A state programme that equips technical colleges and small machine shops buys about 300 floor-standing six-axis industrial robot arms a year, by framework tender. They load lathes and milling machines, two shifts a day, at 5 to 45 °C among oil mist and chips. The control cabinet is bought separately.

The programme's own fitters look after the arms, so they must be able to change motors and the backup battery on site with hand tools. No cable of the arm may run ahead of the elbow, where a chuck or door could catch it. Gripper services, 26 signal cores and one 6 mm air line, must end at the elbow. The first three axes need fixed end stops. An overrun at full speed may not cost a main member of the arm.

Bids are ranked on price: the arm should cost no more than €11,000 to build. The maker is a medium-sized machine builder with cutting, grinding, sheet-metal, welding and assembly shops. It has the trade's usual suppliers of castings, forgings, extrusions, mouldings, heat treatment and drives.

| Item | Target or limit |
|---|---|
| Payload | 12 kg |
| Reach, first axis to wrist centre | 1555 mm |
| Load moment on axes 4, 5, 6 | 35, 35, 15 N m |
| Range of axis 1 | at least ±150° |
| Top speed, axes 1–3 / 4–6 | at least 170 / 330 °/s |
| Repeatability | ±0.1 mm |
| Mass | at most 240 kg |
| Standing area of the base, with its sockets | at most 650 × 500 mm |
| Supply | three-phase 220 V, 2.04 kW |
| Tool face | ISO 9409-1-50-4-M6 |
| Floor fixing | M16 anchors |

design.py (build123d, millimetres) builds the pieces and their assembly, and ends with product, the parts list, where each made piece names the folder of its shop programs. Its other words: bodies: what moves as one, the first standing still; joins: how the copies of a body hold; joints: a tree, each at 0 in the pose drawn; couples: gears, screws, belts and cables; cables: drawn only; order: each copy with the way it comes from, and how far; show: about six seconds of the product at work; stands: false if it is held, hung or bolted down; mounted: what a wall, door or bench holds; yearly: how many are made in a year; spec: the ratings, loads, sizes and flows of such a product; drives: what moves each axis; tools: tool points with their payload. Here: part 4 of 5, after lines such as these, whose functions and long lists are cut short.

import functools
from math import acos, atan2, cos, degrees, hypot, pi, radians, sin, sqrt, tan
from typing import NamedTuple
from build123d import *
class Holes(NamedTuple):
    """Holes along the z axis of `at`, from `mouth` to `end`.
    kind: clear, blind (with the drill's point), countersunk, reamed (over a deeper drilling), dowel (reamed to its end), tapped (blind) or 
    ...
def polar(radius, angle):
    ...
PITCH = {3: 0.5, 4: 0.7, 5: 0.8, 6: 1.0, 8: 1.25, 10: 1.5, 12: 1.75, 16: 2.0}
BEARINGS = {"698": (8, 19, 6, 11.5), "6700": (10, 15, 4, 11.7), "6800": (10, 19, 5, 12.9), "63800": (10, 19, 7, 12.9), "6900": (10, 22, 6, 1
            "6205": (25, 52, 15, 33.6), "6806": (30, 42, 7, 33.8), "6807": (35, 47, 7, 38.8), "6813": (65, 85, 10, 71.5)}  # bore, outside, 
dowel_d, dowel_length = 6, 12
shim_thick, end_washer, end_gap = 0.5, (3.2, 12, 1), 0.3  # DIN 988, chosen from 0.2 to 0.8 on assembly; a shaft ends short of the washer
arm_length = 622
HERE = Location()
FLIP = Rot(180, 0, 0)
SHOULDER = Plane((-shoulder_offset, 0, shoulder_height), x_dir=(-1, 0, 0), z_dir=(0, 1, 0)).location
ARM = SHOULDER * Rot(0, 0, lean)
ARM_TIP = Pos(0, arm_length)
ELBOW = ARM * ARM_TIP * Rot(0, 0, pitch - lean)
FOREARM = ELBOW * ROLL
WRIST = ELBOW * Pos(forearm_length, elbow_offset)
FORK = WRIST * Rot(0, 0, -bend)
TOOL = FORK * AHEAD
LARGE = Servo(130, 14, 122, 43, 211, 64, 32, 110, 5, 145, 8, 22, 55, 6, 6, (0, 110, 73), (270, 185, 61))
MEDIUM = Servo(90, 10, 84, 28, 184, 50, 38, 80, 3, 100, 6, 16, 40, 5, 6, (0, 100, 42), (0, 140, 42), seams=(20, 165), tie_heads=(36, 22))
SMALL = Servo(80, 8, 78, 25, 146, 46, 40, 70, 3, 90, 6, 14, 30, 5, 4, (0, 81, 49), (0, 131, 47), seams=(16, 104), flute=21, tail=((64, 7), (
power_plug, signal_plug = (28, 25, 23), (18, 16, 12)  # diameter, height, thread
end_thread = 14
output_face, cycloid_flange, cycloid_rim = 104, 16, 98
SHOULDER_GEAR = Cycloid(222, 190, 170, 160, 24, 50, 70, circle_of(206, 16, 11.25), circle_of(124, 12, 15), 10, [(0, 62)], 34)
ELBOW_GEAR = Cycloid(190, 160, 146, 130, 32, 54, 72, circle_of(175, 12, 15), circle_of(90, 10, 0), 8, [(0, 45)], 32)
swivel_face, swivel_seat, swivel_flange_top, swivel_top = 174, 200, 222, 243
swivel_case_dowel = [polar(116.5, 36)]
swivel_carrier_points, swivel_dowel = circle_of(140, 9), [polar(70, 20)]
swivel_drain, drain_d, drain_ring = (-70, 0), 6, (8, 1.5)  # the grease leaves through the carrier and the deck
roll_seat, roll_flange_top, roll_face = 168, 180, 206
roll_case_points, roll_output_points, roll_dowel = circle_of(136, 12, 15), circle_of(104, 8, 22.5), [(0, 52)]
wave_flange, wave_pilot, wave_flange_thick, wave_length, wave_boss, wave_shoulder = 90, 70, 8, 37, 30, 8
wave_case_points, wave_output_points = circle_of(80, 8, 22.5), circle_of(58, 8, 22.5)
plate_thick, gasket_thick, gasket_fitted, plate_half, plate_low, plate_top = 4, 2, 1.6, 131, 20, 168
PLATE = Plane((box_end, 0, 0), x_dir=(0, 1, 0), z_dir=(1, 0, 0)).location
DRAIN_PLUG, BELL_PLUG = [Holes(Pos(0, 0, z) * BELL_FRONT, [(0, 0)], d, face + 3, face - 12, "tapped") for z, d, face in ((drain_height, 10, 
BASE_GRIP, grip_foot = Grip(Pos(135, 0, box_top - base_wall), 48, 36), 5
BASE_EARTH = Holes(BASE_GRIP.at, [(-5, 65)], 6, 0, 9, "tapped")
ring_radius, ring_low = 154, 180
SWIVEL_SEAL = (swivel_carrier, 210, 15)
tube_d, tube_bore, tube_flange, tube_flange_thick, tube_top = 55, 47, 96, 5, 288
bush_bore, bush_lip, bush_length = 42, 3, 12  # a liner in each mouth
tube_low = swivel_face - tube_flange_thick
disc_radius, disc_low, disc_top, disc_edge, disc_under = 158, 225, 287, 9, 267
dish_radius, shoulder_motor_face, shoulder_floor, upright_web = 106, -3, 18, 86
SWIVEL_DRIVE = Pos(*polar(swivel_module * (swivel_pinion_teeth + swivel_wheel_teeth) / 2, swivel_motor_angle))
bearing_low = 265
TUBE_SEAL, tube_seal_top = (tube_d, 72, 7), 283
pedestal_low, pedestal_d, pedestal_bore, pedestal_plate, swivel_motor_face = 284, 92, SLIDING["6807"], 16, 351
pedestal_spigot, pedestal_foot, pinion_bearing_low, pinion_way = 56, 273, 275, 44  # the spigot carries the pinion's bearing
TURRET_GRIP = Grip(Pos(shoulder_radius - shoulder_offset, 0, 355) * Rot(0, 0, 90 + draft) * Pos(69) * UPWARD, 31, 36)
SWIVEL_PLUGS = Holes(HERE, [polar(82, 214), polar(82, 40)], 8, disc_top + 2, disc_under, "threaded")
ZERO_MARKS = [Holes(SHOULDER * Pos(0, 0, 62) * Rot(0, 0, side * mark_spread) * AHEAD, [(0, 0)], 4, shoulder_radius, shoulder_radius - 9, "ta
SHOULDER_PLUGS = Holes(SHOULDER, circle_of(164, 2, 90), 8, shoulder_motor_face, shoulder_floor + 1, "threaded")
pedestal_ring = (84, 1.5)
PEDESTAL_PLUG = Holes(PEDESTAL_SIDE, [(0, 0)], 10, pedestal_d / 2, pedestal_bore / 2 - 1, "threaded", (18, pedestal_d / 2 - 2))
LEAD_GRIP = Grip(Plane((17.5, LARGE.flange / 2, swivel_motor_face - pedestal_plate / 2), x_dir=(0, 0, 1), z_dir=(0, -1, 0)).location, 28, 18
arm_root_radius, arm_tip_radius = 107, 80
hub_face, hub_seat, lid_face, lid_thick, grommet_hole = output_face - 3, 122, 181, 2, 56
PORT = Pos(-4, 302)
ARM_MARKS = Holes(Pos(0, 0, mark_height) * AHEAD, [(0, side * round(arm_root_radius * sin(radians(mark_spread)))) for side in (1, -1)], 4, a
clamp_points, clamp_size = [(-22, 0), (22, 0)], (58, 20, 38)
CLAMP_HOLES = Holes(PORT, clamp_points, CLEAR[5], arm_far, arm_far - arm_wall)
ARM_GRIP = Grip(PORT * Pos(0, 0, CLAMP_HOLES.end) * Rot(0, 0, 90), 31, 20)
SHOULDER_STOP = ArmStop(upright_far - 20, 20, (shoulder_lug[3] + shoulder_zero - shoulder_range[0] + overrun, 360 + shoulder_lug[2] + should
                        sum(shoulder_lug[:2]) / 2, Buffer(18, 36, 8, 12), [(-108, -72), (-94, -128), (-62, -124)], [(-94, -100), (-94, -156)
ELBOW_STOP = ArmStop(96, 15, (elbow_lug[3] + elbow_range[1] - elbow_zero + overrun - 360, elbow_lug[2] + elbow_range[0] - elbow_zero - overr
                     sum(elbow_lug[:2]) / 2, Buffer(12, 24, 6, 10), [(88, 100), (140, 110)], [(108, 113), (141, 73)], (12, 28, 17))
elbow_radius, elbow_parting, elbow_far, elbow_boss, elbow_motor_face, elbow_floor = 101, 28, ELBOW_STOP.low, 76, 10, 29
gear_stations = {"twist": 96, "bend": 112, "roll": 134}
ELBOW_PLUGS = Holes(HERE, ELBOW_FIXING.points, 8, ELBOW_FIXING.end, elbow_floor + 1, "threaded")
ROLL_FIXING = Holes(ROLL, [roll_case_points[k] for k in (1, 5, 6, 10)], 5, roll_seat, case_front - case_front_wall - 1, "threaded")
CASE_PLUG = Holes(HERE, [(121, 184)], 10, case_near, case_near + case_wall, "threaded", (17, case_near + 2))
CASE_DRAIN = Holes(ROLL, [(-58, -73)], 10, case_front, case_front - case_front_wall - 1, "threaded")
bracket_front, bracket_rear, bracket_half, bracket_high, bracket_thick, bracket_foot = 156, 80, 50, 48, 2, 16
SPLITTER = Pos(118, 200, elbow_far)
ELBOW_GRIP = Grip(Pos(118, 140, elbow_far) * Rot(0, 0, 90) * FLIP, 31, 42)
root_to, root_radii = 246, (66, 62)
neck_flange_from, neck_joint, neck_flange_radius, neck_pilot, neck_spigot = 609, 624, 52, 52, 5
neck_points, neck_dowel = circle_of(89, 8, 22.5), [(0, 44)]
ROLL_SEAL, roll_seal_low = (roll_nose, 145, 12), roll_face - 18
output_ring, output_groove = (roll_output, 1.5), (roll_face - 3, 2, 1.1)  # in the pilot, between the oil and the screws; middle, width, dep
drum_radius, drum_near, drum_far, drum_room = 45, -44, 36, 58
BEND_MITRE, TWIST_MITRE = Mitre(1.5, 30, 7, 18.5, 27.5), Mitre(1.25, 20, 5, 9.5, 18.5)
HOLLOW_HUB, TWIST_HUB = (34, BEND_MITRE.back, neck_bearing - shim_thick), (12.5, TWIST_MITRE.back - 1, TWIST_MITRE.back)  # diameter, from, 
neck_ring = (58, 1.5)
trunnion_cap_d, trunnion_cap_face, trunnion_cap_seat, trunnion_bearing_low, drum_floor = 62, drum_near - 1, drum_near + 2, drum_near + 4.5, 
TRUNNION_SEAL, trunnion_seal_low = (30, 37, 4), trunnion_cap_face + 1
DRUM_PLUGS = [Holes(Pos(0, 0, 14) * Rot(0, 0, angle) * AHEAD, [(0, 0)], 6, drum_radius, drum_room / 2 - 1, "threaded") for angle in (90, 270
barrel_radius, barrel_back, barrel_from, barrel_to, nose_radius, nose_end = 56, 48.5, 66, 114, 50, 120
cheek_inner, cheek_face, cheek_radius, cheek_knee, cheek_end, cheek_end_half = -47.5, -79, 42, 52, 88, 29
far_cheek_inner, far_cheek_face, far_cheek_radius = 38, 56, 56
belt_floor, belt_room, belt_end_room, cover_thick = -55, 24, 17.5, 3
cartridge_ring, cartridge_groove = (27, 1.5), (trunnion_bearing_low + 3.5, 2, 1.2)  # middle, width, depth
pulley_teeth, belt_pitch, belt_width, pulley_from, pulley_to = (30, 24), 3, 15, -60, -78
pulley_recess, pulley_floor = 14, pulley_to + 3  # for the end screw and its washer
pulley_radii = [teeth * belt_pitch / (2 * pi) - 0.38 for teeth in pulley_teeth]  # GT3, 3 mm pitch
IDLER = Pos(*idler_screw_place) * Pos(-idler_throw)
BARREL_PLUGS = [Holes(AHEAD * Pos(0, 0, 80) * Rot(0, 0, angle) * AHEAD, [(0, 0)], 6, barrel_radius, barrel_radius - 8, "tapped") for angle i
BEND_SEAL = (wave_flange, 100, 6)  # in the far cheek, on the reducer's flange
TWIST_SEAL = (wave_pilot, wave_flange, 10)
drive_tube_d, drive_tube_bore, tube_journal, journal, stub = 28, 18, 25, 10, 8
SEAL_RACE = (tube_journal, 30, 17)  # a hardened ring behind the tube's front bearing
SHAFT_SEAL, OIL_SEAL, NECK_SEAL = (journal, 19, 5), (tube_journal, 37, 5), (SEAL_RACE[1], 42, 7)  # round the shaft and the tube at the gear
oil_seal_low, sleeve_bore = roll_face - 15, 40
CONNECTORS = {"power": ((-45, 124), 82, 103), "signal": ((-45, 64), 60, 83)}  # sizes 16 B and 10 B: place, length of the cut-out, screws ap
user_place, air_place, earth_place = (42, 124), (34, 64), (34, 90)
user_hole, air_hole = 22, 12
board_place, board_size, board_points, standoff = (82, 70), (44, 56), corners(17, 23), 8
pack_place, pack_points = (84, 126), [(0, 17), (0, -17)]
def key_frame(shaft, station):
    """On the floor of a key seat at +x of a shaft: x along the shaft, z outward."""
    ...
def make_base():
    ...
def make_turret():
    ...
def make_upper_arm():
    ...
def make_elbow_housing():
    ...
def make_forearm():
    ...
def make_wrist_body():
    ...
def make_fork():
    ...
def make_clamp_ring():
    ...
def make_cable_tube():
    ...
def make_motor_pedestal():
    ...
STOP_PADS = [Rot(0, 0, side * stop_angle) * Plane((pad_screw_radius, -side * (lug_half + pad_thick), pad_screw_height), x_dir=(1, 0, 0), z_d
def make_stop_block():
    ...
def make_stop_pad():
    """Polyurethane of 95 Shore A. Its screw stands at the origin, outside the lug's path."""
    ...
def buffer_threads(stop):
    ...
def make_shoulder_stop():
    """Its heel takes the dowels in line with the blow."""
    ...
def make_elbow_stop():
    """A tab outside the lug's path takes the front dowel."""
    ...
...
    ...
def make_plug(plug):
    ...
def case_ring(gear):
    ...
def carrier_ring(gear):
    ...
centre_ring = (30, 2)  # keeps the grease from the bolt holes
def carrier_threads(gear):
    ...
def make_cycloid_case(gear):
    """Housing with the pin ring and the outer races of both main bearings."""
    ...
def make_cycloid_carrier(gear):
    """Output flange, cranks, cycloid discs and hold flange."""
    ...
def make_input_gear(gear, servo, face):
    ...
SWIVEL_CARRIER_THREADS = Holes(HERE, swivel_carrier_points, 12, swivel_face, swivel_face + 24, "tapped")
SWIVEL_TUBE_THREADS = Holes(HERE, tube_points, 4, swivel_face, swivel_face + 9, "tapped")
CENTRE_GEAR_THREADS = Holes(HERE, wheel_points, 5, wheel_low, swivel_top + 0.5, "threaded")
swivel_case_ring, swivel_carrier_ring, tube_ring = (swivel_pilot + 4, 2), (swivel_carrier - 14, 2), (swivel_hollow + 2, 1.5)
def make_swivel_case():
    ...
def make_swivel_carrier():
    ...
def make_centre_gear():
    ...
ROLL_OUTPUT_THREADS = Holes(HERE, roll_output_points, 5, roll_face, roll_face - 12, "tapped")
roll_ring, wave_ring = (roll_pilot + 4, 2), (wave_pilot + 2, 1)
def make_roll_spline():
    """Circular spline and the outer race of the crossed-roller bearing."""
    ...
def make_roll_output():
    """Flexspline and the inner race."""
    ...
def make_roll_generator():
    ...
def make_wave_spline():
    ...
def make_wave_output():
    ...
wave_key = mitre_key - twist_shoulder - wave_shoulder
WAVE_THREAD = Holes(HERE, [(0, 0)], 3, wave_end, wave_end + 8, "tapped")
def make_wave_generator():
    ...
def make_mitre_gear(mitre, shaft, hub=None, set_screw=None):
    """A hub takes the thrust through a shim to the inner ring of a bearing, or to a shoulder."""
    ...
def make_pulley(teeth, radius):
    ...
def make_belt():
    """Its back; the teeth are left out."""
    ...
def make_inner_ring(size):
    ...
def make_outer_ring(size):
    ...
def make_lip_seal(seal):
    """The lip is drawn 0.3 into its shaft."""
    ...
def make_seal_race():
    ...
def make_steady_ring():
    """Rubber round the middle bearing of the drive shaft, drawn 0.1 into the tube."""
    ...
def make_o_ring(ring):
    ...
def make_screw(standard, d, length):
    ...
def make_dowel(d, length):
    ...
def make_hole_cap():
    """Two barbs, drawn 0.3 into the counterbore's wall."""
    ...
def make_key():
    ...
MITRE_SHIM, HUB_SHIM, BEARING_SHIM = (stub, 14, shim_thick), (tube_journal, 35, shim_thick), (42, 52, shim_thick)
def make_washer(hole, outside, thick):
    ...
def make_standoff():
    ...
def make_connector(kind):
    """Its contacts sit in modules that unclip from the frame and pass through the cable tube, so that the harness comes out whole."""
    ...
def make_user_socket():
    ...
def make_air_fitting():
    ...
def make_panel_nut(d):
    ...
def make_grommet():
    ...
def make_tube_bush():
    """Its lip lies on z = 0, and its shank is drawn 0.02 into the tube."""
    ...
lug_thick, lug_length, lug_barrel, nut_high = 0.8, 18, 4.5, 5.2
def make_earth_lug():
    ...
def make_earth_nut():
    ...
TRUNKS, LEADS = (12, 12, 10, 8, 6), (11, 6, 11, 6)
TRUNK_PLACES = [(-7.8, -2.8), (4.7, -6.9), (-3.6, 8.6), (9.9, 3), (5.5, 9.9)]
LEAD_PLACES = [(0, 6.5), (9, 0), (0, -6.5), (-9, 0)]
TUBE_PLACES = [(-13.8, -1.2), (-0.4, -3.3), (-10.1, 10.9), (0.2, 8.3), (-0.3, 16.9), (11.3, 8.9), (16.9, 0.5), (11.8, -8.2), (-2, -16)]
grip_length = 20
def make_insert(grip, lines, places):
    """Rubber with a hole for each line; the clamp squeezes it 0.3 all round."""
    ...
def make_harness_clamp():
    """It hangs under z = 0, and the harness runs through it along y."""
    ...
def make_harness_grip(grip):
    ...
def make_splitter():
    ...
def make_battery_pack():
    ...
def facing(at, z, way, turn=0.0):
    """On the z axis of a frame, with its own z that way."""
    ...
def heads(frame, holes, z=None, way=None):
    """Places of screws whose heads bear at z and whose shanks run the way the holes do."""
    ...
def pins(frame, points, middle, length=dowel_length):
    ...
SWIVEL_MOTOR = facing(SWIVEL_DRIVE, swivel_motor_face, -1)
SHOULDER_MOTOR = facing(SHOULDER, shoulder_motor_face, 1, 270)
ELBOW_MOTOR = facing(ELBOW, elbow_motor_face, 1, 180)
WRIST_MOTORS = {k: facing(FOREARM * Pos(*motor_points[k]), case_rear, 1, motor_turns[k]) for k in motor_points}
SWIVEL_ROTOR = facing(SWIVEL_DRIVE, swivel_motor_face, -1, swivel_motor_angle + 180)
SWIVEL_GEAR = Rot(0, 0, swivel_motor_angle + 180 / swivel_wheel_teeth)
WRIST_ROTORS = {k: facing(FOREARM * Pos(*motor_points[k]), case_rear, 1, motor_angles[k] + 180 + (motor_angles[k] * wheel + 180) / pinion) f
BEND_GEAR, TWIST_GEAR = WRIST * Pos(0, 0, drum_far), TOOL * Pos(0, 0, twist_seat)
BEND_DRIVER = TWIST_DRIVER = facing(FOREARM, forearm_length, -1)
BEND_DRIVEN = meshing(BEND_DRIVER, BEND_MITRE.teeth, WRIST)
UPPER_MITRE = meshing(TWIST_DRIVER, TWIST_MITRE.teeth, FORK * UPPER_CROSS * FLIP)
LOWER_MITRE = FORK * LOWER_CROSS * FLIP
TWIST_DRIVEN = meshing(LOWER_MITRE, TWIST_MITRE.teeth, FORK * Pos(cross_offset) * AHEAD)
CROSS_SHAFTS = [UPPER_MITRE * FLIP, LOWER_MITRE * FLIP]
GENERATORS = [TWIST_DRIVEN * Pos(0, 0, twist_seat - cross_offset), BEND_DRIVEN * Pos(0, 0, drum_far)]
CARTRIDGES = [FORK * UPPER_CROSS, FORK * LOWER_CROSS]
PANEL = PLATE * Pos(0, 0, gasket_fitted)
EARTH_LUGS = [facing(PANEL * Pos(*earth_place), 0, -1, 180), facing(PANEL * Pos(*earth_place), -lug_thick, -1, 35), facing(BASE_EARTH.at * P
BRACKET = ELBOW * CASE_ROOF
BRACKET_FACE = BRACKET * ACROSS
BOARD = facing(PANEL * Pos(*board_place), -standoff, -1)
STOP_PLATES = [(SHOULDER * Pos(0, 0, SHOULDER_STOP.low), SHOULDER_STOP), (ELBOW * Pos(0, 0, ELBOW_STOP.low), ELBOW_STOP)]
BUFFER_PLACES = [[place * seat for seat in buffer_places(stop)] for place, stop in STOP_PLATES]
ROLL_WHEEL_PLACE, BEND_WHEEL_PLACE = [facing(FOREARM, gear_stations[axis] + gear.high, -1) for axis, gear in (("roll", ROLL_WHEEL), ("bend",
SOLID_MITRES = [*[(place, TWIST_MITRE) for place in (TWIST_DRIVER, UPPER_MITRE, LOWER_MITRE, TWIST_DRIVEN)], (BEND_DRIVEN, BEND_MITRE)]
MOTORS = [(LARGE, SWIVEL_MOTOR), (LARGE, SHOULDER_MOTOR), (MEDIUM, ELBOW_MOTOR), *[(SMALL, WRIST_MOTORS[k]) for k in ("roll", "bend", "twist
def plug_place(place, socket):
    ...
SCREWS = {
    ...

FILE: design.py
    "Earth screw": ("ISO4762", 6, 12, heads(PANEL, EARTH_THREAD)),
    "Base earth screw": ("ISO4762", 6, 8, heads(HERE, BASE_EARTH, -lug_thick)),
    "Board screw": ("ISO4762", 3, 6, [BOARD * Pos(*p, board_thick) for p in board_points]),
    "Pack screw": ("ISO4762", 3, 6, [facing(PANEL * Pos(*p), -2, -1) for p in about(pack_place, pack_points)]),
    "Zero mark screw": ("ISO7380", 4, 6, [p for holes in ZERO_MARKS for p in heads(HERE, holes, holes.mouth - 1.2)]),
    "Arm mark screw": ("ISO7380", 4, 6, heads(ARM, ARM_MARKS, arm_root_radius + 0.4)),
    "Bell plug": ("ISO4026", 8, 8, heads(HERE, BELL_PLUG, BELL_PLUG.mouth - 3)),
    "Swivel drain plug": ("ISO4026", 10, 10, heads(HERE, DRAIN_PLUG, DRAIN_PLUG.mouth - 3)),
    "Swivel grease plug": ("ISO4026", 8, 10, heads(HERE, SWIVEL_PLUGS, disc_top)),
    "Shoulder grease plug": ("ISO4026", 8, 10, heads(HERE, SHOULDER_PLUGS)),
    "Elbow grease plug": ("ISO4026", 8, 10, heads(ELBOW, ELBOW_PLUGS, ELBOW_PLUGS.mouth + 2)),
    "Pedestal grease plug": ("ISO4026", 10, 10, heads(SWIVEL_DRIVE, PEDESTAL_PLUG)),
    "Case grease plug": ("ISO4026", 10, 10, heads(ELBOW, CASE_PLUG) + heads(ELBOW, CASE_DRAIN)),
    "Oil room plug": ("ISO4026", 5, 6, heads(ELBOW, ROLL_FIXING, ROLL_FIXING.end + 2, 1)),
    "Drum grease plug": ("ISO4026", 6, 6, [p for holes in DRUM_PLUGS for p in heads(WRIST, holes, holes.mouth - 0.5)]),
    "Barrel grease plug": ("ISO4026", 6, 6, [p for holes in BARREL_PLUGS for p in heads(FORK, holes, holes.mouth - 0.5)]),
}


def screws(name):
    *size, places = SCREWS[name]
    return [place * make_screw(*size) for place in places]


def each(places, piece):
    return [place * piece for place in places]


BEARING_PLACES = {
    "6813": [Pos(0, 0, bearing_low)],
    "6805": [FOREARM * Pos(0, 0, tube_bearing_stations[0])],
    "6205": [FOREARM * Pos(0, 0, tube_bearing_stations[1])],
    "6807": [SWIVEL_DRIVE * Pos(0, 0, pinion_bearing_low)],
    "6800": [FOREARM * Pos(0, 0, shaft_rear_bearing)],
    "6700": [FOREARM * Pos(0, 0, shaft_steady)],
    "698": [FOREARM * Pos(0, 0, shaft_front_bearing)],
    "6806": [WRIST * Pos(0, 0, trunnion_bearing_low)],
    "63800": [FORK * IDLER * Pos(0, 0, idler_top)],
    "6900": [place * Pos(0, 0, z) for place in CARTRIDGES for z in cross_bearing_stations],
}
KEY_PLACES = ([FOREARM * key_frame(tube_journal, f) for f in tube_keys] + [FOREARM * key_frame(stub, f) for f in shaft_keys]
              + [place * key_frame(stub, z) for place in CROSS_SHAFTS for z in cross_keys] + [place * key_frame(stub, wave_key) for place in GENERATORS])
DOWEL_PLACES = (pins(HERE, swivel_dowel, swivel_face) + pins(ARM, SHOULDER_GEAR.dowel, output_face) + pins(ARM * ARM_TIP, ELBOW_GEAR.dowel, output_face)
                + pins(FOREARM, roll_dowel, roll_face) + pins(FOREARM, neck_dowel, neck_joint) + pins(HERE, swivel_case_dowel, swivel_flange_top) + pins(HERE, swivel_case_dowel, swivel_seat))
STOP_DOWEL_PLACES = [[place * Pos(*p, -stop.dowel[2]) for p in stop.dowels] for place, stop in STOP_PLATES]


def seated(place, z, way, ring):
    """An O-ring in a groove sunk that way from z."""
    return place * Pos(0, 0, z + way * 0.38 * ring[1])


# ---------------------------------------------------------------- runs of the harness
def run(side, *stations):
    """Frames along a bundle, z with the run. Its x starts as `side` and is carried along; a fifth number twists it."""
    side, last, frames = Vector(side), None, []
    for body, place, point, way, *twist in stations:
        origin = (place * Pos(*point)).position
        way = ((place * Pos(*point) * Pos(*way)).position - origin).normalized()
        if last and last.cross(way).length > 1e-6:
            side = side.rotate(Axis((0, 0, 0), last.cross(way)), last.get_angle(way))
        side, last = side.rotate(Axis((0, 0, 0), way), sum(twist)), way
        frames.append((body, Plane(origin, x_dir=side, z_dir=way).location))
    return frames


def gripped(body, frame, grip):
    """The stations at both faces of a clamp."""
    return [(body, frame * grip.at, (side * grip_length / 2, 0, -grip.drop), (1, 0, 0)) for side in (-1, 1)]


def insert_place(frames, frame, grip, way=1):
    entry = (frame * grip.at * Pos(-way * grip_length / 2, 0, -grip.drop)).position
    return min((place for _, place in frames), key=lambda place: (place.position - entry).length)


tube_turn, lead_twist = 8, 50  # the lines start to bend so far down the tube; the leads' insert is turned so far in its clamp
# One slack turn in the bell, 0.95 m from clamp to clamp, shares out the twist of J1 at 180 degrees a metre.
BASE_RUN = run((1, 0, 0), ("turret", HERE, (0, 0, tube_top - tube_turn), (0, 0, 1)), ("base", HERE, (0, 0, tube_low - bush_lip), (0, 0, 1)),
               *[("base", HERE, point, way, 10) for point, way in (((14, 17, 110), (-0.45, -0.55, 0.7)), ((48, 67, 74), (-0.1, -0.9, 0.4)), ((-7, 131, 42), (1, -0.15, 0.15)), ((-112, 52, 42), (0.45, 0.9, -0.1)),
                                                                   ((-92, -88, 68), (-0.7, 0.7, -0.25)), ((18, -108, 100), (-0.85, -0.5, -0.2)), ((64, -43, 119), (-0.55, -0.8, -0.2)))],
               *[(body, place, point, (-1, 0, 0)) for body, place, point, _ in gripped("base", HERE, BASE_GRIP)])[::-1]
LEAD_RUN = run((*polar(1, lead_twist), 0), *gripped("turret", SWIVEL_DRIVE, LEAD_GRIP))
hub_turn = (51, 144, 182)  # the bundle bends in each hub: so far along the arm, from its level there to the grommet's
hub_lean, hub_dip = 0.35, 0.05  # its slopes: in the grommet, and where the bend ends
ARM_RUN = run((1, 0, 0), ("turret", HERE, (-28, 20, 335), (-0.3, 0.55, 0.7), -10), *gripped("turret", HERE, TURRET_GRIP),
              ("turret", HERE, (-55, 185, 346), (-0.15, 1, 0), 55), ("turret", HERE, (-98, 259, 384), (-0.75, 0.35, 0.55), 45), ("turret", HERE, (-160, 260, 440), (-0.65, -0.6, 0.45)),
              ("upper arm", ARM, (0, 0, hub_turn[2]), (0, hub_lean, -1)), ("upper arm", ARM, (0, *hub_turn[:2]), (0, 1, -hub_dip)), *gripped("upper arm", ARM, ARM_GRIP),
              ("upper arm", ARM, (0, arm_length - hub_turn[0], hub_turn[1]), (0, 1, hub_dip)), ("upper arm", ARM, (0, arm_length, hub_turn[2]), (0, hub_lean, 1)),
              ("elbow", ELBOW, (46, 30, 272), (0.9, 0.35, 0.2), 45), ("elbow", ELBOW, (123, 60, 214), (0.3, 0.2, -0.95), 35), *gripped("elbow", ELBOW, ELBOW_GRIP))
TRUNK_INSERTS = [insert_place(ARM_RUN, frame, grip) for frame, grip in ((HERE, TURRET_GRIP), (ARM, ARM_GRIP), (ELBOW, ELBOW_GRIP))]
BASE_INSERT, LEAD_INSERT = insert_place(BASE_RUN, HERE, BASE_GRIP, -1), insert_place(LEAD_RUN, SWIVEL_DRIVE, LEAD_GRIP)


if __name__ == "__main__":
    large = [SWIVEL_MOTOR, SHOULDER_MOTOR]
    small = [WRIST_MOTORS[k] for k in ("roll", "bend", "twist")]
    wave_spline, wave_output, wave_generator = make_wave_spline(), make_wave_output(), make_wave_generator()
    assembly = Compound(children=[
        HERE * make_base(),  # Base-1
        HERE * make_stop_block(),  # Stop block-1
        *each(STOP_PADS, make_stop_pad()),  # Stop pad
        STOP_PLATES[0][0] * make_shoulder_stop(),  # Shoulder stop-1
        STOP_PLATES[1][0] * make_elbow_stop(),  # Elbow stop-1
        *each(BUFFER_PLACES[0], make_shoulder_buffer()),  # Shoulder buffer
        *each(BUFFER_PLACES[1], make_elbow_buffer()),  # Elbow buffer
        BASE_GRIP.at * make_harness_grip(BASE_GRIP),  # Base grip-1
        TURRET_GRIP.at * make_harness_grip(TURRET_GRIP),  # Turret grip-1
        SWIVEL_DRIVE * LEAD_GRIP.at * make_harness_grip(LEAD_GRIP),  # Lead grip-1
        ELBOW * ELBOW_GRIP.at * make_harness_grip(ELBOW_GRIP),  # Elbow grip-1
        BASE_INSERT * make_insert(BASE_GRIP, TRUNKS + LEADS, TUBE_PLACES),  # Base insert-1
        LEAD_INSERT * make_insert(LEAD_GRIP, LEADS, LEAD_PLACES),  # Lead insert-1
        *each(TRUNK_INSERTS, make_insert(ARM_GRIP, TRUNKS, TRUNK_PLACES)),  # Trunk insert
        *each([facing(HERE, tube_low, -1), facing(HERE, tube_top, 1)], make_tube_bush()),  # Tube bush
        *each(EARTH_LUGS, make_earth_lug()),  # Earth lug
        EARTH_LUGS[1] * Pos(0, 0, lug_thick) * make_earth_nut(),  # Earth nut-1
        PLATE * make_gasket(),  # Gasket-1
        PANEL * make_connector_plate(),  # Connector plate-1
        PANEL * Pos(*CONNECTORS["power"][0], plate_thick) * make_connector("power"),  # Base connector-1
        PANEL * Pos(*CONNECTORS["signal"][0], plate_thick) * make_connector("signal"),  # Signal connector-1
        *each([PANEL * Pos(*user_place, plate_thick), BRACKET_FACE * Pos(*bracket_user, bracket_front)], make_user_socket()),  # User socket
        *each([PANEL * Pos(*user_place, -4), BRACKET_FACE * Pos(*bracket_user, bracket_front - bracket_thick - 4)], make_panel_nut(user_hole)),  # Socket nut
        *each([PANEL * Pos(*air_place, plate_thick), BRACKET_FACE * Pos(*bracket_air, bracket_front)], make_air_fitting()),  # Air fitting
        *each([PANEL * Pos(*air_place, -4), BRACKET_FACE * Pos(*bracket_air, bracket_front - bracket_thick - 4)], make_panel_nut(air_hole)),  # Fitting nut
        *each([PANEL * Pos(*p) * FLIP for p in about(board_place, board_points)], make_standoff()),  # Standoff
        BOARD * make_battery_board(),  # Battery board-1
        PANEL * Pos(*pack_place) * FLIP * make_battery_pack(),  # Battery pack-1
        HERE * make_swivel_carrier(),  # Swivel carrier-1
        HERE * make_swivel_case(),  # Swivel case-1
        SWIVEL_GEAR * make_centre_gear(),  # Centre gear-1
        SWIVEL_GEAR * make_swivel_wheel(),  # Swivel wheel-1
        HERE * make_cable_tube(),  # Cable tube-1
        HERE * make_clamp_ring(),  # Clamp ring-1
        Pos(0, 0, ring_low) * make_lip_seal(SWIVEL_SEAL),  # Swivel seal-1
        facing(HERE, tube_seal_top, -1) * make_lip_seal(TUBE_SEAL),  # Tube seal-1
        seated(HERE, swivel_face, 1, swivel_carrier_ring) * make_o_ring(swivel_carrier_ring),  # Swivel carrier ring-1
        *each([seated(HERE, z, way, swivel_case_ring) for z, way in ((swivel_flange_top, -1), (swivel_seat, 1))], make_o_ring(swivel_case_ring)),  # Swivel case ring
        seated(HERE, swivel_face, 1, tube_ring) * make_o_ring(tube_ring),  # Tube ring-1
        seated(Pos(*swivel_drain), swivel_face, 1, drain_ring) * make_o_ring(drain_ring),  # Drain ring-1
        seated(SWIVEL_DRIVE, pedestal_low, 1, pedestal_ring) * make_o_ring(pedestal_ring),  # Pedestal ring-1
        HERE * make_turret(),  # Turret-1
        SWIVEL_DRIVE * make_motor_pedestal(),  # Motor pedestal-1
        *each(large, make_motor(LARGE)),  # Large motor
        *each([SWIVEL_ROTOR, SHOULDER_MOTOR], make_rotor(LARGE)),  # Large rotor
        *each(large, make_brake(LARGE)),  # Large brake
        *each(large, make_encoder(LARGE)),  # Large encoder
        *each([seated(place, 0, -1, motor_ring(LARGE)) for place in large], make_o_ring(motor_ring(LARGE))),  # Large motor ring
        SWIVEL_ROTOR * make_swivel_pinion(),  # Swivel pinion-1
        SHOULDER * make_cycloid_case(SHOULDER_GEAR),  # Shoulder case-1
        ARM * make_cycloid_carrier(SHOULDER_GEAR),  # Shoulder carrier-1
        SHOULDER_MOTOR * Pos(0, 0, -shoulder_motor_face) * make_input_gear(SHOULDER_GEAR, LARGE, shoulder_motor_face),  # Shoulder input gear-1
        seated(ARM, output_face, -1, carrier_ring(SHOULDER_GEAR)) * make_o_ring(carrier_ring(SHOULDER_GEAR)),  # Shoulder carrier ring-1
        seated(SHOULDER, SHOULDER_GEAR.seat, 1, case_ring(SHOULDER_GEAR)) * make_o_ring(case_ring(SHOULDER_GEAR)),  # Shoulder case ring-1
        *each([seated(ARM * at, output_face, -1, centre_ring) for at in (HERE, ARM_TIP)], make_o_ring(centre_ring)),  # Centre ring
        ARM * make_upper_arm(),  # Upper arm-1
        ARM * PORT * make_round_cover(),  # Round cover-1
        ARM * PORT * Pos(0, 0, CLAMP_HOLES.end) * make_harness_clamp(),  # Harness clamp-1
        ARM * Pos(0, 0, lid_face) * make_shoulder_cover(),  # Shoulder cover-1
        ARM * ARM_TIP * Pos(0, 0, lid_face) * make_elbow_cover(),  # Elbow cover-1
        *each([ARM * at * Pos(0, 0, lid_face) for at in (HERE, ARM_TIP)], make_grommet()),  # Grommet
        ELBOW * make_cycloid_case(ELBOW_GEAR),  # Elbow case-1
        ARM * ARM_TIP * make_cycloid_carrier(ELBOW_GEAR),  # Elbow carrier-1
        ELBOW_MOTOR * Pos(0, 0, -elbow_motor_face) * make_input_gear(ELBOW_GEAR, MEDIUM, elbow_motor_face),  # Elbow input gear-1
        seated(ARM * ARM_TIP, output_face, -1, carrier_ring(ELBOW_GEAR)) * make_o_ring(carrier_ring(ELBOW_GEAR)),  # Elbow carrier ring-1
        seated(ELBOW, ELBOW_GEAR.seat, 1, case_ring(ELBOW_GEAR)) * make_o_ring(case_ring(ELBOW_GEAR)),  # Elbow case ring-1
        seated(ELBOW_MOTOR, 0, -1, motor_ring(MEDIUM)) * make_o_ring(motor_ring(MEDIUM)),  # Elbow motor ring-1
        ELBOW * make_elbow_housing(),  # Elbow housing-1
        ELBOW_MOTOR * make_motor(MEDIUM),  # Elbow motor-1
        ELBOW_MOTOR * make_rotor(MEDIUM),  # Elbow rotor-1
        ELBOW_MOTOR * make_brake(MEDIUM),  # Elbow brake-1
        ELBOW_MOTOR * make_encoder(MEDIUM),  # Elbow encoder-1
        *each(small, make_motor(SMALL)),  # Wrist motor
        *each([WRIST_ROTORS[k] for k in ("roll", "bend", "twist")], make_rotor(SMALL)),  # Wrist rotor
        *each(small, make_brake(SMALL)),  # Wrist brake
        *each(small, make_encoder(SMALL)),  # Wrist encoder
        *each([seated(place, 0, -1, motor_ring(SMALL)) for place in small], make_o_ring(motor_ring(SMALL))),  # Wrist motor ring
        *each([plug_place(place, servo.power_socket) for servo, place in MOTORS], make_plug(power_plug)),  # Power plug
        *each([plug_place(place, servo.signal_socket) for servo, place in MOTORS], make_plug(signal_plug)),  # Encoder plug
        WRIST_ROTORS["roll"] * make_roll_pinion(),  # Roll pinion-1
        WRIST_ROTORS["bend"] * make_bend_pinion(),  # Bend pinion-1
        WRIST_ROTORS["twist"] * make_twist_pinion(),  # Twist pinion-1
        ROLL_WHEEL_PLACE * make_roll_wheel(),  # Roll wheel-1
        BEND_WHEEL_PLACE * make_bend_wheel(),  # Bend wheel-1
        FOREARM * Pos(0, 0, gear_stations["twist"]) * make_twist_wheel(),  # Twist wheel-1
        BRACKET * make_user_bracket(),  # User bracket-1
        ELBOW * SPLITTER * make_splitter(),  # Harness splitter-1
        FOREARM * make_roll_spline(),  # Roll spline-1
        FOREARM * make_roll_output(),  # Roll output-1
        FOREARM * make_roll_generator(),  # Roll generator-1
        seated(FOREARM, roll_seat, 1, roll_ring) * make_o_ring(roll_ring),  # Roll ring-1

        FOREARM * make_forearm(),  # Forearm-1
        FOREARM * Pos(0, 0, roll_seal_low) * make_lip_seal(ROLL_SEAL),  # Roll seal-1
        FOREARM * Pos(0, 0, output_groove[0]) * make_o_ring(output_ring),  # Roll output ring-1
        *each([FOREARM * Pos(*p, root_to - 1.5) for p in roll_output_points], make_hole_cap()),  # Hole cap
        FOREARM * make_drive_tube(),  # Drive tube-1
        FOREARM * Pos(0, 0, tube_shoulders[1]) * make_seal_race(),  # Seal race-1
        FOREARM * make_drive_shaft(),  # Drive shaft-1
        FOREARM * Pos(0, 0, shaft_steady) * make_steady_ring(),  # Steady ring-1
        facing(FOREARM, shaft_rear_bearing, -1) * make_lip_seal(SHAFT_SEAL),  # Shaft seal-1
        facing(FOREARM, oil_seal_low + OIL_SEAL[2], -1) * make_lip_seal(OIL_SEAL),  # Oil seal-1
        FOREARM * make_neck_sleeve(),  # Neck sleeve-1
        FOREARM * Pos(0, 0, neck_seal_low) * make_lip_seal(NECK_SEAL),  # Neck seal-1
        FOREARM * Pos(0, 0, sleeve_end) * make_washer(*BEARING_SHIM),  # Bearing shim-1
        WRIST * make_wrist_body(),  # Wrist body-1
        WRIST * make_trunnion_cap(),  # Trunnion cap-1
        WRIST * Pos(0, 0, trunnion_seal_low) * make_lip_seal(TRUNNION_SEAL),  # Trunnion seal-1
        seated(FOREARM, neck_joint, 1, neck_ring) * make_o_ring(neck_ring),  # Neck ring-1
        *each([seated(place, 0, 1, wave_ring) for place in (BEND_GEAR, TWIST_GEAR)], make_o_ring(wave_ring)),  # Wave ring
        *each([BEND_DRIVER], make_mitre_gear(BEND_MITRE, tube_journal, HOLLOW_HUB, MITRE_SET_SCREW)),  # Hollow mitre gear
        *each([BEND_DRIVEN], make_mitre_gear(BEND_MITRE, stub)),  # Bend mitre gear
        *each([TWIST_DRIVER, UPPER_MITRE, LOWER_MITRE, TWIST_DRIVEN], make_mitre_gear(TWIST_MITRE, stub, TWIST_HUB)),  # Twist mitre gear
        BEND_DRIVER * Pos(0, 0, HOLLOW_HUB[2]) * make_washer(*HUB_SHIM),  # Hub shim-1
        *each([place * Pos(0, 0, mitre.back) for place, mitre in SOLID_MITRES], make_washer(*MITRE_SHIM)),  # Mitre shim
        *each([facing(place, mitre.front, -1) for place, mitre in SOLID_MITRES], make_washer(*end_washer)),  # Mitre washer
        BEND_GEAR * wave_spline,  # Bend spline-1
        FORK * Pos(0, 0, drum_far) * wave_output,  # Bend output-1
        GENERATORS[1] * wave_generator,  # Bend generator-1
        FORK * make_bend_cap(),  # Bend cap-1
        FORK * make_fork(),  # Fork-1
        FORK * Pos(0, 0, far_cheek_inner) * make_lip_seal(BEND_SEAL),  # Bend seal-1
        *each(CARTRIDGES, make_cartridge()),  # Cartridge
        *each([place * Pos(0, 0, cartridge_groove[0]) for place in CARTRIDGES], make_o_ring(cartridge_ring)),  # Cartridge ring
        *each(CROSS_SHAFTS, make_cross_shaft()),  # Cross shaft
        CROSS_SHAFTS[0] * make_pulley(pulley_teeth[0], pulley_radii[0]),  # Large pulley-1
        CROSS_SHAFTS[1] * make_pulley(pulley_teeth[1], pulley_radii[1]),  # Small pulley-1
        FORK * IDLER * make_idler_bush(),  # Idler bush-1
        FORK * IDLER * make_idler_roller(),  # Idler roller-1
        *each([facing(place, pulley_floor, -1) for place in CROSS_SHAFTS], make_washer(*end_washer)),  # Pulley washer
        FORK * make_belt(),  # Belt-1
        FORK * Pos(0, 0, cheek_face - cover_thick) * make_wrist_cover(),  # Wrist cover-1
        TWIST_GEAR * wave_spline,  # Twist spline-1
        TWIST_GEAR * wave_output,  # Twist output-1
        GENERATORS[0] * wave_generator,  # Twist generator-1
        facing(TOOL, nose_end - 0.5, -1) * make_lip_seal(TWIST_SEAL),  # Twist seal-1
        TOOL * make_tool_flange(),  # Tool flange-1
        *each(BEARING_PLACES["6813"], make_inner_ring("6813")),  # Inner ring 6813
        *each(BEARING_PLACES["6813"], make_outer_ring("6813")),  # Outer ring 6813
        *each(BEARING_PLACES["6807"], make_inner_ring("6807")),  # Inner ring 6807
        *each(BEARING_PLACES["6807"], make_outer_ring("6807")),  # Outer ring 6807
        *each(BEARING_PLACES["6700"], make_inner_ring("6700")),  # Inner ring 6700
        *each(BEARING_PLACES["6700"], make_outer_ring("6700")),  # Outer ring 6700
        *each(BEARING_PLACES["698"], make_inner_ring("698")),  # Inner ring 698
        *each(BEARING_PLACES["698"], make_outer_ring("698")),  # Outer ring 698
        *each(BEARING_PLACES["6805"], make_inner_ring("6805")),  # Inner ring 6805
        *each(BEARING_PLACES["6805"], make_outer_ring("6805")),  # Outer ring 6805
        *each(BEARING_PLACES["6205"], make_inner_ring("6205")),  # Inner ring 6205
        *each(BEARING_PLACES["6205"], make_outer_ring("6205")),  # Outer ring 6205
        *each(BEARING_PLACES["6800"], make_inner_ring("6800")),  # Inner ring 6800
        *each(BEARING_PLACES["6800"], make_outer_ring("6800")),  # Outer ring 6800
        *each(BEARING_PLACES["6806"], make_inner_ring("6806")),  # Inner ring 6806
        *each(BEARING_PLACES["6806"], make_outer_ring("6806")),  # Outer ring 6806
        *each(BEARING_PLACES["63800"], make_inner_ring("63800")),  # Inner ring 63800
        *each(BEARING_PLACES["63800"], make_outer_ring("63800")),  # Outer ring 63800
        *each(BEARING_PLACES["6900"], make_inner_ring("6900")),  # Inner ring 6900
        *each(BEARING_PLACES["6900"], make_outer_ring("6900")),  # Outer ring 6900
        *each(KEY_PLACES, make_key()),  # Key
        *each(DOWEL_PLACES, make_dowel(dowel_d, dowel_length)),  # Dowel
        *each(STOP_DOWEL_PLACES[0], make_dowel(*SHOULDER_STOP.dowel[:2])),  # Shoulder dowel
        *each(STOP_DOWEL_PLACES[1], make_dowel(*ELBOW_STOP.dowel[:2])),  # Elbow dowel
        *screws("Swivel carrier screw"),  # Swivel carrier screw
        *screws("Swivel case screw"),  # Swivel case screw
        *screws("Clamp ring screw"),  # Clamp ring screw
        *screws("Cable tube screw"),  # Cable tube screw
        *screws("Swivel wheel screw"),  # Swivel wheel screw
        *screws("Pedestal screw"),  # Pedestal screw
        *screws("Swivel pinion screw"),  # Swivel pinion screw
        *screws("Swivel motor screw"),  # Swivel motor screw
        *screws("Stop block screw"),  # Stop block screw
        *screws("Stop pad screw"),  # Stop pad screw
        *screws("Shoulder stop screw"),  # Shoulder stop screw
        *screws("Elbow stop screw"),  # Elbow stop screw
        *screws("Shoulder case screw"),  # Shoulder case screw
        *screws("Shoulder carrier screw"),  # Shoulder carrier screw
        *screws("Shoulder input screw"),  # Shoulder input screw
        *screws("Shoulder motor screw"),  # Shoulder motor screw
        *screws("Shoulder cover screw"),  # Shoulder cover screw
        *screws("Clamp screw"),  # Clamp screw
        *screws("Round cover screw"),  # Round cover screw
        *screws("Elbow case screw"),  # Elbow case screw
        *screws("Elbow carrier screw"),  # Elbow carrier screw
        *screws("Elbow input screw"),  # Elbow input screw
        *screws("Elbow motor screw"),  # Elbow motor screw
        *screws("Elbow cover screw"),  # Elbow cover screw
        *screws("Roll case screw"),  # Roll case screw
        *screws("Forearm screw"),  # Forearm screw
        *screws("Roll pinion screw"),  # Roll pinion screw
        *screws("Bend pinion screw"),  # Bend pinion screw
        *screws("Twist pinion screw"),  # Twist pinion screw
        *screws("Wrist motor screw"),  # Wrist motor screw
        *screws("Neck screw"),  # Neck screw
        *screws("Bend case screw"),  # Bend case screw
        *screws("Trunnion cap screw"),  # Trunnion cap screw
        *screws("Cap hub screw"),  # Cap hub screw
        *screws("Cap rim screw"),  # Cap rim screw
        *screws("Cartridge screw"),  # Cartridge screw
        *screws("Pulley screw"),  # Pulley screw
        *screws("Mitre screw"),  # Mitre screw
        *screws("Roll set screw"),  # Roll set screw
        *screws("Wheel set screw"),  # Wheel set screw
        *screws("Mitre set screw"),  # Mitre set screw
        *screws("Idler screw"),  # Idler screw
        *screws("Wrist cover screw"),  # Wrist cover screw
        *screws("Twist case screw"),  # Twist case screw
        *screws("Tool flange screw"),  # Tool flange screw
        *screws("Bracket screw"),  # Bracket screw
        *screws("Splitter screw"),  # Splitter screw
        *screws("Base grip screw"),  # Base grip screw
        *screws("Turret grip screw"),  # Turret grip screw
        *screws("Lead grip screw"),  # Lead grip screw
        *screws("Elbow grip screw"),  # Elbow grip screw
        *screws("Plate screw"),  # Plate screw
        *screws("Connector screw"),  # Connector screw
        *screws("Earth screw"),  # Earth screw
        *screws("Base earth screw"),  # Base earth screw
        *screws("Board screw"),  # Board screw
        *screws("Pack screw"),  # Pack screw
        *screws("Zero mark screw"),  # Zero mark screw
        *screws("Arm mark screw"),  # Arm mark screw
        *screws("Bell plug"),  # Bell plug
        *screws("Swivel drain plug"),  # Swivel drain plug
        *screws("Swivel grease plug"),  # Swivel grease plug
        *screws("Shoulder grease plug"),  # Shoulder grease plug
        *screws("Elbow grease plug"),  # Elbow grease plug
        *screws("Pedestal grease plug"),  # Pedestal grease plug
        *screws("Case grease plug"),  # Case grease plug
        *screws("Oil room plug"),  # Oil room plug
        *screws("Drum grease plug"),  # Drum grease plug
        *screws("Barrel grease plug"),  # Barrel grease plug
    ])


# ---------------------------------------------------------------- the product
def spot(place, x=0.0, y=0.0, z=0.0):
    return [round(v, 3) for v in (place * Pos(x, y, z)).position]


def heading(place, x=0.0, y=0.0, z=1.0):
    return [round(v, 6) for v in ((place * Pos(x, y, z)).position - place.position).normalized()]


def copies(*names):
    """Copy names: all of a kind of screw, the one named, or the first of that piece."""
    out = []
    for name in names:
        if name in SCREWS:
            out += [f"{name}-{k + 1}" for k in range(len(SCREWS[name][3]))]
        else:
            out.append(name if name.rpartition("-")[2].isdigit() else f"{name}-1")
    return out


def numbered(name, *numbers):
    return [f"{name}-{k}" for k in numbers]


def made(name, material, finish, threads=()):
    return {name: {"folder": name.lower().replace(" ", "_"), "material": material, "finish": finish, **({"threads": list(threads)} if threads else {})}}


def bought(name, finish, grams, material="steel", threads=()):
    return {"bought": name, "finish": finish, "material": material, "grams": grams, **({"threads": list(threads)} if threads else {})}


def thread(at, d, start, end, male=False, fine=None):
    return {"male": male, "d": d, "pitch": fine or PITCH[d], "from": spot(at, z=start), "to": spot(at, z=end)}


def tapped(*patterns):
    return [thread(holes.at * Pos(*p), holes.d, holes.mouth, holes.end) for holes in patterns for p in holes.points]


def servo_pieces(prefix, servo, name, grams):
    sockets = [thread(socket_frame(socket), plug[2], 0, 8, True, 1) for socket, plug in ((servo.power_socket, power_plug), (servo.signal_socket, signal_plug))]
    return {f"{prefix} motor": bought(name, "black paint", round(0.58 * grams), threads=sockets),
            f"{prefix} rotor": bought(name, "steel", round(0.26 * grams), threads=[thread(HERE, servo.end_screw, servo.shaft_length, servo.shaft_length - end_thread)]),
            f"{prefix} brake": bought(name, "blackened steel", round(0.13 * grams)),
            f"{prefix} encoder": bought(name, "black paint", round(0.03 * grams), "aluminium")}


def wave_pieces(prefix, ratio):
    name = f"strain wave reducer unit size 20, {ratio}:1, with input shaft and crossed-roller bearing"
    return {f"{prefix} spline": bought(name, "steel", 370), f"{prefix} generator": bought(name, "steel", 150, threads=tapped(WAVE_THREAD)),
            f"{prefix} output": bought(name, "steel", 460, threads=tapped(Holes(HERE, wave_output_points, 5, wave_length, wave_length - 11)))}


def o_ring(name, ring):
    return {name: {"bought": f"ORING {ring[0]:g}x{ring[1]:g}", "material": "rubber NBR"}}


def stop_pieces(name, stop):
    buffer, (d, length, _) = stop.buffer, stop.dowel
    return {**made(f"{name} stop", "structural steel S355", WHITE, tapped(*buffer_threads(stop))),
            **made(f"{name} buffer", "aluminium 1050-H14", "aluminium", [thread(HERE, buffer.thread, -buffer.tail, -thread_relief(buffer)[1], True)]),
            f"{name} dowel": bought(f"hardened dowel pin ISO 8734 {d} m6 x {length}", "steel", round(0.0061 * d * d * length))}


def bearing_pieces(size):
    """All have two contact seals, but for the pinion's, through which the grease of J1 passes. Those that are pressed on both rings have the wider clearance C3."""
    hole, outside, width, _ = BEARINGS[size]
    name = f"ball bearing {size}{'' if size == '6807' else '-2RS'}{' C3' if size in ('698', '6900') else ''}, {hole} x {outside} x {width}"
    return {f"{ring} ring {size}": {"bought": name, "finish": "steel", "material": "bearing steel 100Cr6"} for ring in ("Inner", "Outer")}


WHITE = "white paint"
GEAR_STEELS = {"Swivel": "case-hardening steel 16MnCr5", **dict.fromkeys(("Roll", "Bend", "Twist"), "alloy steel 42CrMo4")}
SWIVEL_UNIT, SHOULDER_UNIT, ELBOW_UNIT = "hollow cycloidal reducer 100C, 36.75:1, with centre gear", "cycloidal reducer 80E, 121:1, with input gear", "cycloidal reducer 40E, 121:1, with input gear"
ROLL_UNIT = "hollow strain wave reducer unit size 32, 50:1, for oil, with crossed-roller bearing"
PIECES = {
    **made("Base", "ductile iron", WHITE), **made("Turret", "ductile iron", WHITE), **made("Upper arm", "ductile iron", WHITE),
    **made("Elbow housing", "aluminium A356", WHITE), **made("Forearm", "aluminium A356", WHITE), **made("Wrist body", "aluminium A356", WHITE), **made("Fork", "aluminium A356", WHITE),
    **made("Clamp ring", "aluminium 6061-T6", WHITE), **made("Motor pedestal", "aluminium 6061-T6", WHITE), **made("Bend cap", "aluminium 6061-T6", WHITE),
    **made("Trunnion cap", "aluminium 6061-T6", "aluminium"),
    **made("Cable tube", "steel C45", "steel"), **made("Stop block", "mild steel S235", "light grey paint"), **made("Tool flange", "steel C45", "blackened steel"),
    **made("Drive tube", "steel C45", "steel"), **made("Drive shaft", "steel C45", "steel"), **made("Cross shaft", "steel C45", "steel"), **made("Cartridge", "steel C45", "steel"),
    **made("Idler bush", "steel C45", "steel"), **made("Idler roller", "steel C45", "steel"), **made("Neck sleeve", "aluminium 6061-T6", "aluminium"),
    **stop_pieces("Shoulder", SHOULDER_STOP), **stop_pieces("Elbow", ELBOW_STOP),
    **{k: v for axis, steel in GEAR_STEELS.items() for gear in ("wheel", "pinion") for k, v in made(f"{axis} {gear}", steel, "steel").items()},
    **made("Wrist cover", "aluminium 5052-H32", "#808082 paint"), **made("Shoulder cover", "aluminium 5052-H32", WHITE), **made("Elbow cover", "aluminium 5052-H32", WHITE),
    **made("Round cover", "acetal (POM)", "#3c3c3c plastic"), **made("Connector plate", "steel DC01", WHITE), **made("User bracket", "steel DC01", WHITE),
    **made("Gasket", "rubber NBR", "black rubber"), **made("Stop pad", "TPU", "grey rubber"), **made("Battery board", "FR4", "green plastic"),
    **servo_pieces("Large", LARGE, "AC servo motor 130 mm, 220 V 2.4 kW 7.7 N m, 3000 rpm rated and 4000 at most, with shaft oil seal, 24 V brake and absolute encoder", 9200),
    **servo_pieces("Elbow", MEDIUM, "AC servo motor 90 mm, 220 V 1 kW 3.2 N m, 3000 rpm rated and 4000 at most, with shaft oil seal, 24 V brake and absolute encoder", 4400),
    **servo_pieces("Wrist", SMALL, "AC servo motor 80 mm, 220 V 750 W 2.39 N m, 3000 rpm rated and 6000 at most, with shaft oil seal, 24 V brake and absolute encoder", 2800),
    "Swivel case": bought(SWIVEL_UNIT, "steel", 7400), "Centre gear": bought(SWIVEL_UNIT, "steel", 700, threads=tapped(CENTRE_GEAR_THREADS)),
    "Swivel carrier": bought(SWIVEL_UNIT, "steel", 11400, threads=tapped(SWIVEL_CARRIER_THREADS, SWIVEL_TUBE_THREADS)),
    "Shoulder case": bought(SHOULDER_UNIT, "steel", 5300), "Shoulder input gear": bought(SHOULDER_UNIT, "steel", 250),
    "Shoulder carrier": bought(SHOULDER_UNIT, "steel", 7500, threads=tapped(carrier_threads(SHOULDER_GEAR))),
    "Elbow case": bought(ELBOW_UNIT, "steel", 4100), "Elbow input gear": bought(ELBOW_UNIT, "steel", 230),
    "Elbow carrier": bought(ELBOW_UNIT, "steel", 5000, threads=tapped(carrier_threads(ELBOW_GEAR))),
    "Roll spline": bought(ROLL_UNIT, "steel", 1300), "Roll generator": bought(ROLL_UNIT, "steel", 600), "Roll output": bought(ROLL_UNIT, "steel", 1250, threads=tapped(ROLL_OUTPUT_THREADS)),
    **wave_pieces("Bend", 80), **wave_pieces("Twist", 50),
    "Hollow mitre gear": bought("hardened mitre gear, module 1.5, 30 teeth, with hub, bore 25 with keyway and M3 thread", "blackened steel", 80,
                                threads=tapped(MITRE_SET_SCREW._replace(end=tube_journal / 2))),
    "Bend mitre gear": bought("hardened mitre gear, module 1.5, 30 teeth, bore 8 with keyway", "blackened steel", 90),
    "Twist mitre gear": bought("hardened mitre gear, module 1.25, 20 teeth, with hub, bore 8 with keyway", "blackened steel", 24),
    **{name: bought(f"timing pulley 3MGT for a {belt_width} mm belt, {teeth} teeth, bore 8 with keyway and recess", "aluminium", grams, "aluminium") for name, teeth, grams in zip(("Large pulley", "Small pulley"), pulley_teeth, (26, 15))},
    "Belt": bought(f"timing belt GT3 219-3MGT-{belt_width}", "black rubber", 9, "rubber CR"),
    **{k: v for size in BEARINGS for k, v in bearing_pieces(size).items()},
    **{name: bought("radial lip seal {} x {} x {}, {}".format(*seal, rubber), "black rubber", grams, f"rubber {rubber}") for name, seal, grams, rubber in (
        ("Swivel seal", SWIVEL_SEAL, 160, "NBR"), ("Tube seal", TUBE_SEAL, 20, "NBR"), ("Roll seal", ROLL_SEAL, 75, "NBR"), ("Bend seal", BEND_SEAL, 18, "NBR"), ("Twist seal", TWIST_SEAL, 40, "NBR"),
        ("Trunnion seal", TRUNNION_SEAL, 3, "NBR"), ("Oil seal", OIL_SEAL, 6, "FKM"), ("Shaft seal", SHAFT_SEAL, 2, "FKM"), ("Neck seal", NECK_SEAL, 10, "FKM"))},
    "Seal race": bought("hardened inner ring IR {} x {} x {}, 60 HRC, plunge ground for a lip seal".format(*SEAL_RACE), "steel", 28, "bearing steel 100Cr6"),
    "Steady ring": bought("rubber bearing ring 15 x 18 x 7", "black rubber", 1, "rubber NBR"),
    **{name: bought("shim ring DIN 988 {} x {} x {}".format(*shim), "steel", grams) for name, shim, grams in (("Mitre shim", MITRE_SHIM, 0.4), ("Hub shim", HUB_SHIM, 1.8), ("Bearing shim", BEARING_SHIM, 2.9))},
    **o_ring("Swivel carrier ring", swivel_carrier_ring), **o_ring("Swivel case ring", swivel_case_ring), **o_ring("Roll ring", roll_ring),
    **o_ring("Shoulder carrier ring", carrier_ring(SHOULDER_GEAR)), **o_ring("Shoulder case ring", case_ring(SHOULDER_GEAR)),
    **o_ring("Elbow carrier ring", carrier_ring(ELBOW_GEAR)), **o_ring("Elbow case ring", case_ring(ELBOW_GEAR)),
    **o_ring("Large motor ring", motor_ring(LARGE)), **o_ring("Elbow motor ring", motor_ring(MEDIUM)), **o_ring("Wrist motor ring", motor_ring(SMALL)),
    **o_ring("Tube ring", tube_ring), **o_ring("Pedestal ring", pedestal_ring), **o_ring("Centre ring", centre_ring), **o_ring("Neck ring", neck_ring), **o_ring("Wave ring", wave_ring),
    **o_ring("Drain ring", drain_ring), **o_ring("Cartridge ring", cartridge_ring), **o_ring("Roll output ring", output_ring),
    "Power plug": bought("keyed angle plug M23, 6 poles, 30 A 630 V, for motor and brake", "black plastic", 45, "PA6", [thread(HERE, power_plug[2], 0, 8, fine=1)]),
    "Encoder plug": bought("keyed angle plug M12, 8 poles", "black plastic", 15, "PA6", [thread(HERE, signal_plug[2], 0, 8, fine=1)]),
    "Base connector": bought("modular heavy-duty panel connector, size 16 B, 6 pins of 40 A and 20 of 16 A, 500 V", "grey paint", 260, "aluminium"),
    "Signal connector": bought("modular heavy-duty panel connector, size 10 B, 36 sockets of 10 A", "grey paint", 210, "aluminium"),
    "User socket": bought("circular panel socket, 26 poles", "black plastic", 25, "PA6", [thread(HERE, user_hole, 0, -14, True, 1)]),
    "Socket nut": bought("panel nut M22 x 1", "nickel", 8, "brass", [thread(HERE, user_hole, 0, 4, fine=1)]),
    "Air fitting": bought("push-in bulkhead fitting for 6 mm tube", "nickel", 18, "brass", [thread(HERE, air_hole, 0, -14, True, 1)]),
    "Fitting nut": bought("panel nut M12 x 1", "nickel", 4, "brass", [thread(HERE, air_hole, 0, 4, fine=1)]),
    "Harness splitter": bought("potted cable splitter, 3 trunks to 8 leads", "black plastic", 160, "PA6"),
    "Harness clamp": bought("harness clamp for 31 mm, with two M5 inserts", "black plastic", 30, "PP", tapped(Holes(HERE, clamp_points, 5, 0, -10))),
    **{name: bought(f"harness clamp for {grip.bore} mm, with a foot for two M5", "black plastic", grams, "PP") for name, grip, grams in (
        ("Base grip", BASE_GRIP, 30), ("Turret grip", TURRET_GRIP, 18), ("Lead grip", LEAD_GRIP, 16), ("Elbow grip", ELBOW_GRIP, 32))},
    **{name: bought(f"split multi-hole rubber insert for a {grip.bore} mm clamp, {len(lines)} lines", "black rubber", grams, "rubber NBR") for name, grip, lines, grams in (
        ("Base insert", BASE_GRIP, TRUNKS + LEADS, 30), ("Lead insert", LEAD_GRIP, LEADS, 10), ("Trunk insert", ARM_GRIP, TRUNKS, 10))},
    "Tube bush": bought("conduit end bush with a rounded lip, for a 47 mm bore", "black plastic", 8, "PA6"),
    "Grommet": bought("split cable grommet for a 56 mm hole", "black rubber", 10, "rubber NBR"),
    "Earth lug": bought("crimp ring terminal M6, 2.5 mm2", "nickel", 1.5, "copper"), "Earth nut": {"bought": "ISO4032 M6", "finish": "zinc steel"},
    "Battery pack": bought("lithium battery pack 3.6 V 5 Ah in a holder, with protection and plug", "blue plastic", 55, "ABS"),
    "Standoff": bought("hexagon standoff M3 x 8, male and female", "brass", 2, "brass", [thread(HERE, 3, 0, -plate_thick, True), thread(HERE, 3, standoff, 2)]),
    "Hole cap": bought("barbed plug for an 11.5 mm counterbore", "white plastic", 0.2, "TPE"),
    "Key": bought("parallel key DIN 6885 A 2 x 2 x 8", "steel", 0.25),
    **{name: bought("large washer 3.2 x 12 x 1", "zinc steel", 0.8) for name in ("Pulley washer", "Mitre washer")},
    "Dowel": {"bought": f"ISO2338 {dowel_d}x{dowel_length}"},
    **{name: {"bought": f"{standard} M{d}x{length}", "finish": "blackened steel" if name == "Round cover screw" else "zinc steel"} for name, (standard, d, length, _) in SCREWS.items()},
}


def stator(prefix, number, plugs):
    return [f"{prefix} {part}-{number}" for part in ("motor", "brake", "encoder", "motor ring")] + [f"Power plug-{plugs}", f"Encoder plug-{plugs}"]


def stop_copies(name):
    return [f"{name} stop", f"{name} stop screw", *numbered(f"{name} buffer", 1, 2), *numbered(f"{name} dowel", 1, 2)]


def mitre_fittings(number):
    return [f"Mitre {part}-{number}" for part in ("shim", "washer", "screw")]


BODIES = {
    "base": ["Base-1"],
    "turret": copies("Turret", "Swivel case", "Clamp ring", "Swivel seal", "Tube seal", "Swivel case ring-1", "Swivel case ring-2", "Pedestal ring", "Turret grip", "Turret grip screw",
                     "Outer ring 6813", "Swivel case screw", "Motor pedestal", "Pedestal screw",
                     "Swivel motor screw", "Shoulder case", "Shoulder case ring", "Shoulder case screw", "Shoulder motor screw", "Zero mark screw", "Swivel grease plug", "Shoulder grease plug",
                     "Pedestal grease plug", "Outer ring 6807", "Clamp ring screw", "Dowel-6", "Dowel-7", "Lead grip", "Lead grip screw", "Lead insert", "Trunk insert-1",
                     *stop_copies("Shoulder"), *stator("Large", 1, 1), *stator("Large", 2, 2)),
    "centre gear": copies("Centre gear", "Swivel wheel", "Swivel wheel screw", "Inner ring 6813"),
    "swivel rotor": copies("Large rotor-1", "Swivel pinion", "Swivel pinion screw", "Inner ring 6807"),
    "shoulder rotor": copies("Large rotor-2", "Shoulder input gear", "Shoulder input screw"),
    "upper arm": copies("Upper arm", "Shoulder carrier", "Shoulder carrier ring", "Shoulder carrier screw", "Elbow carrier", "Elbow carrier ring", "Elbow carrier screw", "Round cover", "Harness clamp", "Clamp screw",
                        "Shoulder cover", "Elbow cover", "Shoulder cover screw", "Elbow cover screw", "Grommet-1", "Grommet-2", "Dowel-2", "Dowel-3", "Centre ring-1", "Centre ring-2", "Round cover screw",
                        "Trunk insert-2", "Arm mark screw"),
    "elbow": copies("Elbow housing", "Elbow case", "Elbow case ring", "Elbow case screw", "Elbow motor screw", "Wrist motor screw", "Roll spline", "Roll ring", "Roll case screw", "User bracket",
                    "Bracket screw", "User socket-2", "Socket nut-2", "Air fitting-2", "Fitting nut-2", "Harness splitter", "Splitter screw", "Elbow grease plug", "Case grease plug", "Oil room plug",
                    "Elbow grip", "Elbow grip screw", "Trunk insert-3", *stop_copies("Elbow"),
                    *stator("Elbow", 1, 3), *stator("Wrist", 1, 4), *stator("Wrist", 2, 5), *stator("Wrist", 3, 6)),
    "elbow rotor": copies("Elbow rotor", "Elbow input gear", "Elbow input screw"),
    "roll rotor": copies("Wrist rotor-1", "Roll pinion", "Roll pinion screw"),
    "bend rotor": copies("Wrist rotor-2", "Bend pinion", "Bend pinion screw"),
    "twist rotor": copies("Wrist rotor-3", "Twist pinion", "Twist pinion screw"),
    "roll input": copies("Roll generator", "Roll wheel", "Roll set screw"),
    "forearm": copies("Forearm", "Roll output", "Forearm screw", "Wrist body", "Neck screw", "Bend spline", "Bend case screw", "Outer ring 6805", "Outer ring 6205", "Outer ring 6806",
                      "Trunnion cap", "Trunnion seal", "Trunnion cap screw",
                      "Dowel-4", "Dowel-5", "Neck ring", "Wave ring-1", "Roll seal", "Roll output ring", "Oil seal", "Neck sleeve", "Neck seal", "Bearing shim", "Drum grease plug", *numbered("Hole cap", *range(1, 9))),
    "drive tube": copies("Drive tube", "Seal race", "Bend wheel", "Wheel set screw", "Hollow mitre gear", "Mitre set screw", "Hub shim", "Inner ring 6805", "Inner ring 6205",
                         "Outer ring 6800", "Outer ring 6700", "Outer ring 698", "Steady ring", "Shaft seal", "Key-1", "Key-2"),
    "drive shaft": copies("Drive shaft", "Twist wheel", "Twist mitre gear-1", "Inner ring 6800", "Inner ring 6700", "Inner ring 698", "Key-3", "Key-4", *mitre_fittings(1)),
    "bend input": copies("Bend generator", "Bend mitre gear", "Key-10", *mitre_fittings(5)),
    "fork": copies("Fork", "Bend output", "Bend cap", "Cap hub screw", "Cap rim screw", "Cartridge-1", "Cartridge-2", "Cartridge screw", "Inner ring 6806", "Belt", "Wrist cover",
                   "Wrist cover screw", "Twist spline", "Twist case screw", "Twist seal", "Wave ring-2", "Idler bush", "Idler screw", "Inner ring 63800", *numbered("Outer ring 6900", 1, 2, 3, 4),
                   "Bend seal", "Cartridge ring-1", "Cartridge ring-2", "Barrel grease plug"),
    "idler": copies("Outer ring 63800", "Idler roller"),
    "upper cross shaft": copies("Cross shaft-1", "Large pulley-1", "Twist mitre gear-2", "Inner ring 6900-1", "Inner ring 6900-2", "Key-5", "Key-6", "Pulley washer-1", "Pulley screw-1", *mitre_fittings(2)),
    "lower cross shaft": copies("Cross shaft-2", "Small pulley-1", "Twist mitre gear-3", "Inner ring 6900-3", "Inner ring 6900-4", "Key-7", "Key-8", "Pulley washer-2", "Pulley screw-2", *mitre_fittings(3)),
    "twist input": copies("Twist generator", "Twist mitre gear-4", "Key-9", *mitre_fittings(4)),
    "flange": copies("Tool flange", "Twist output", "Tool flange screw"),
}
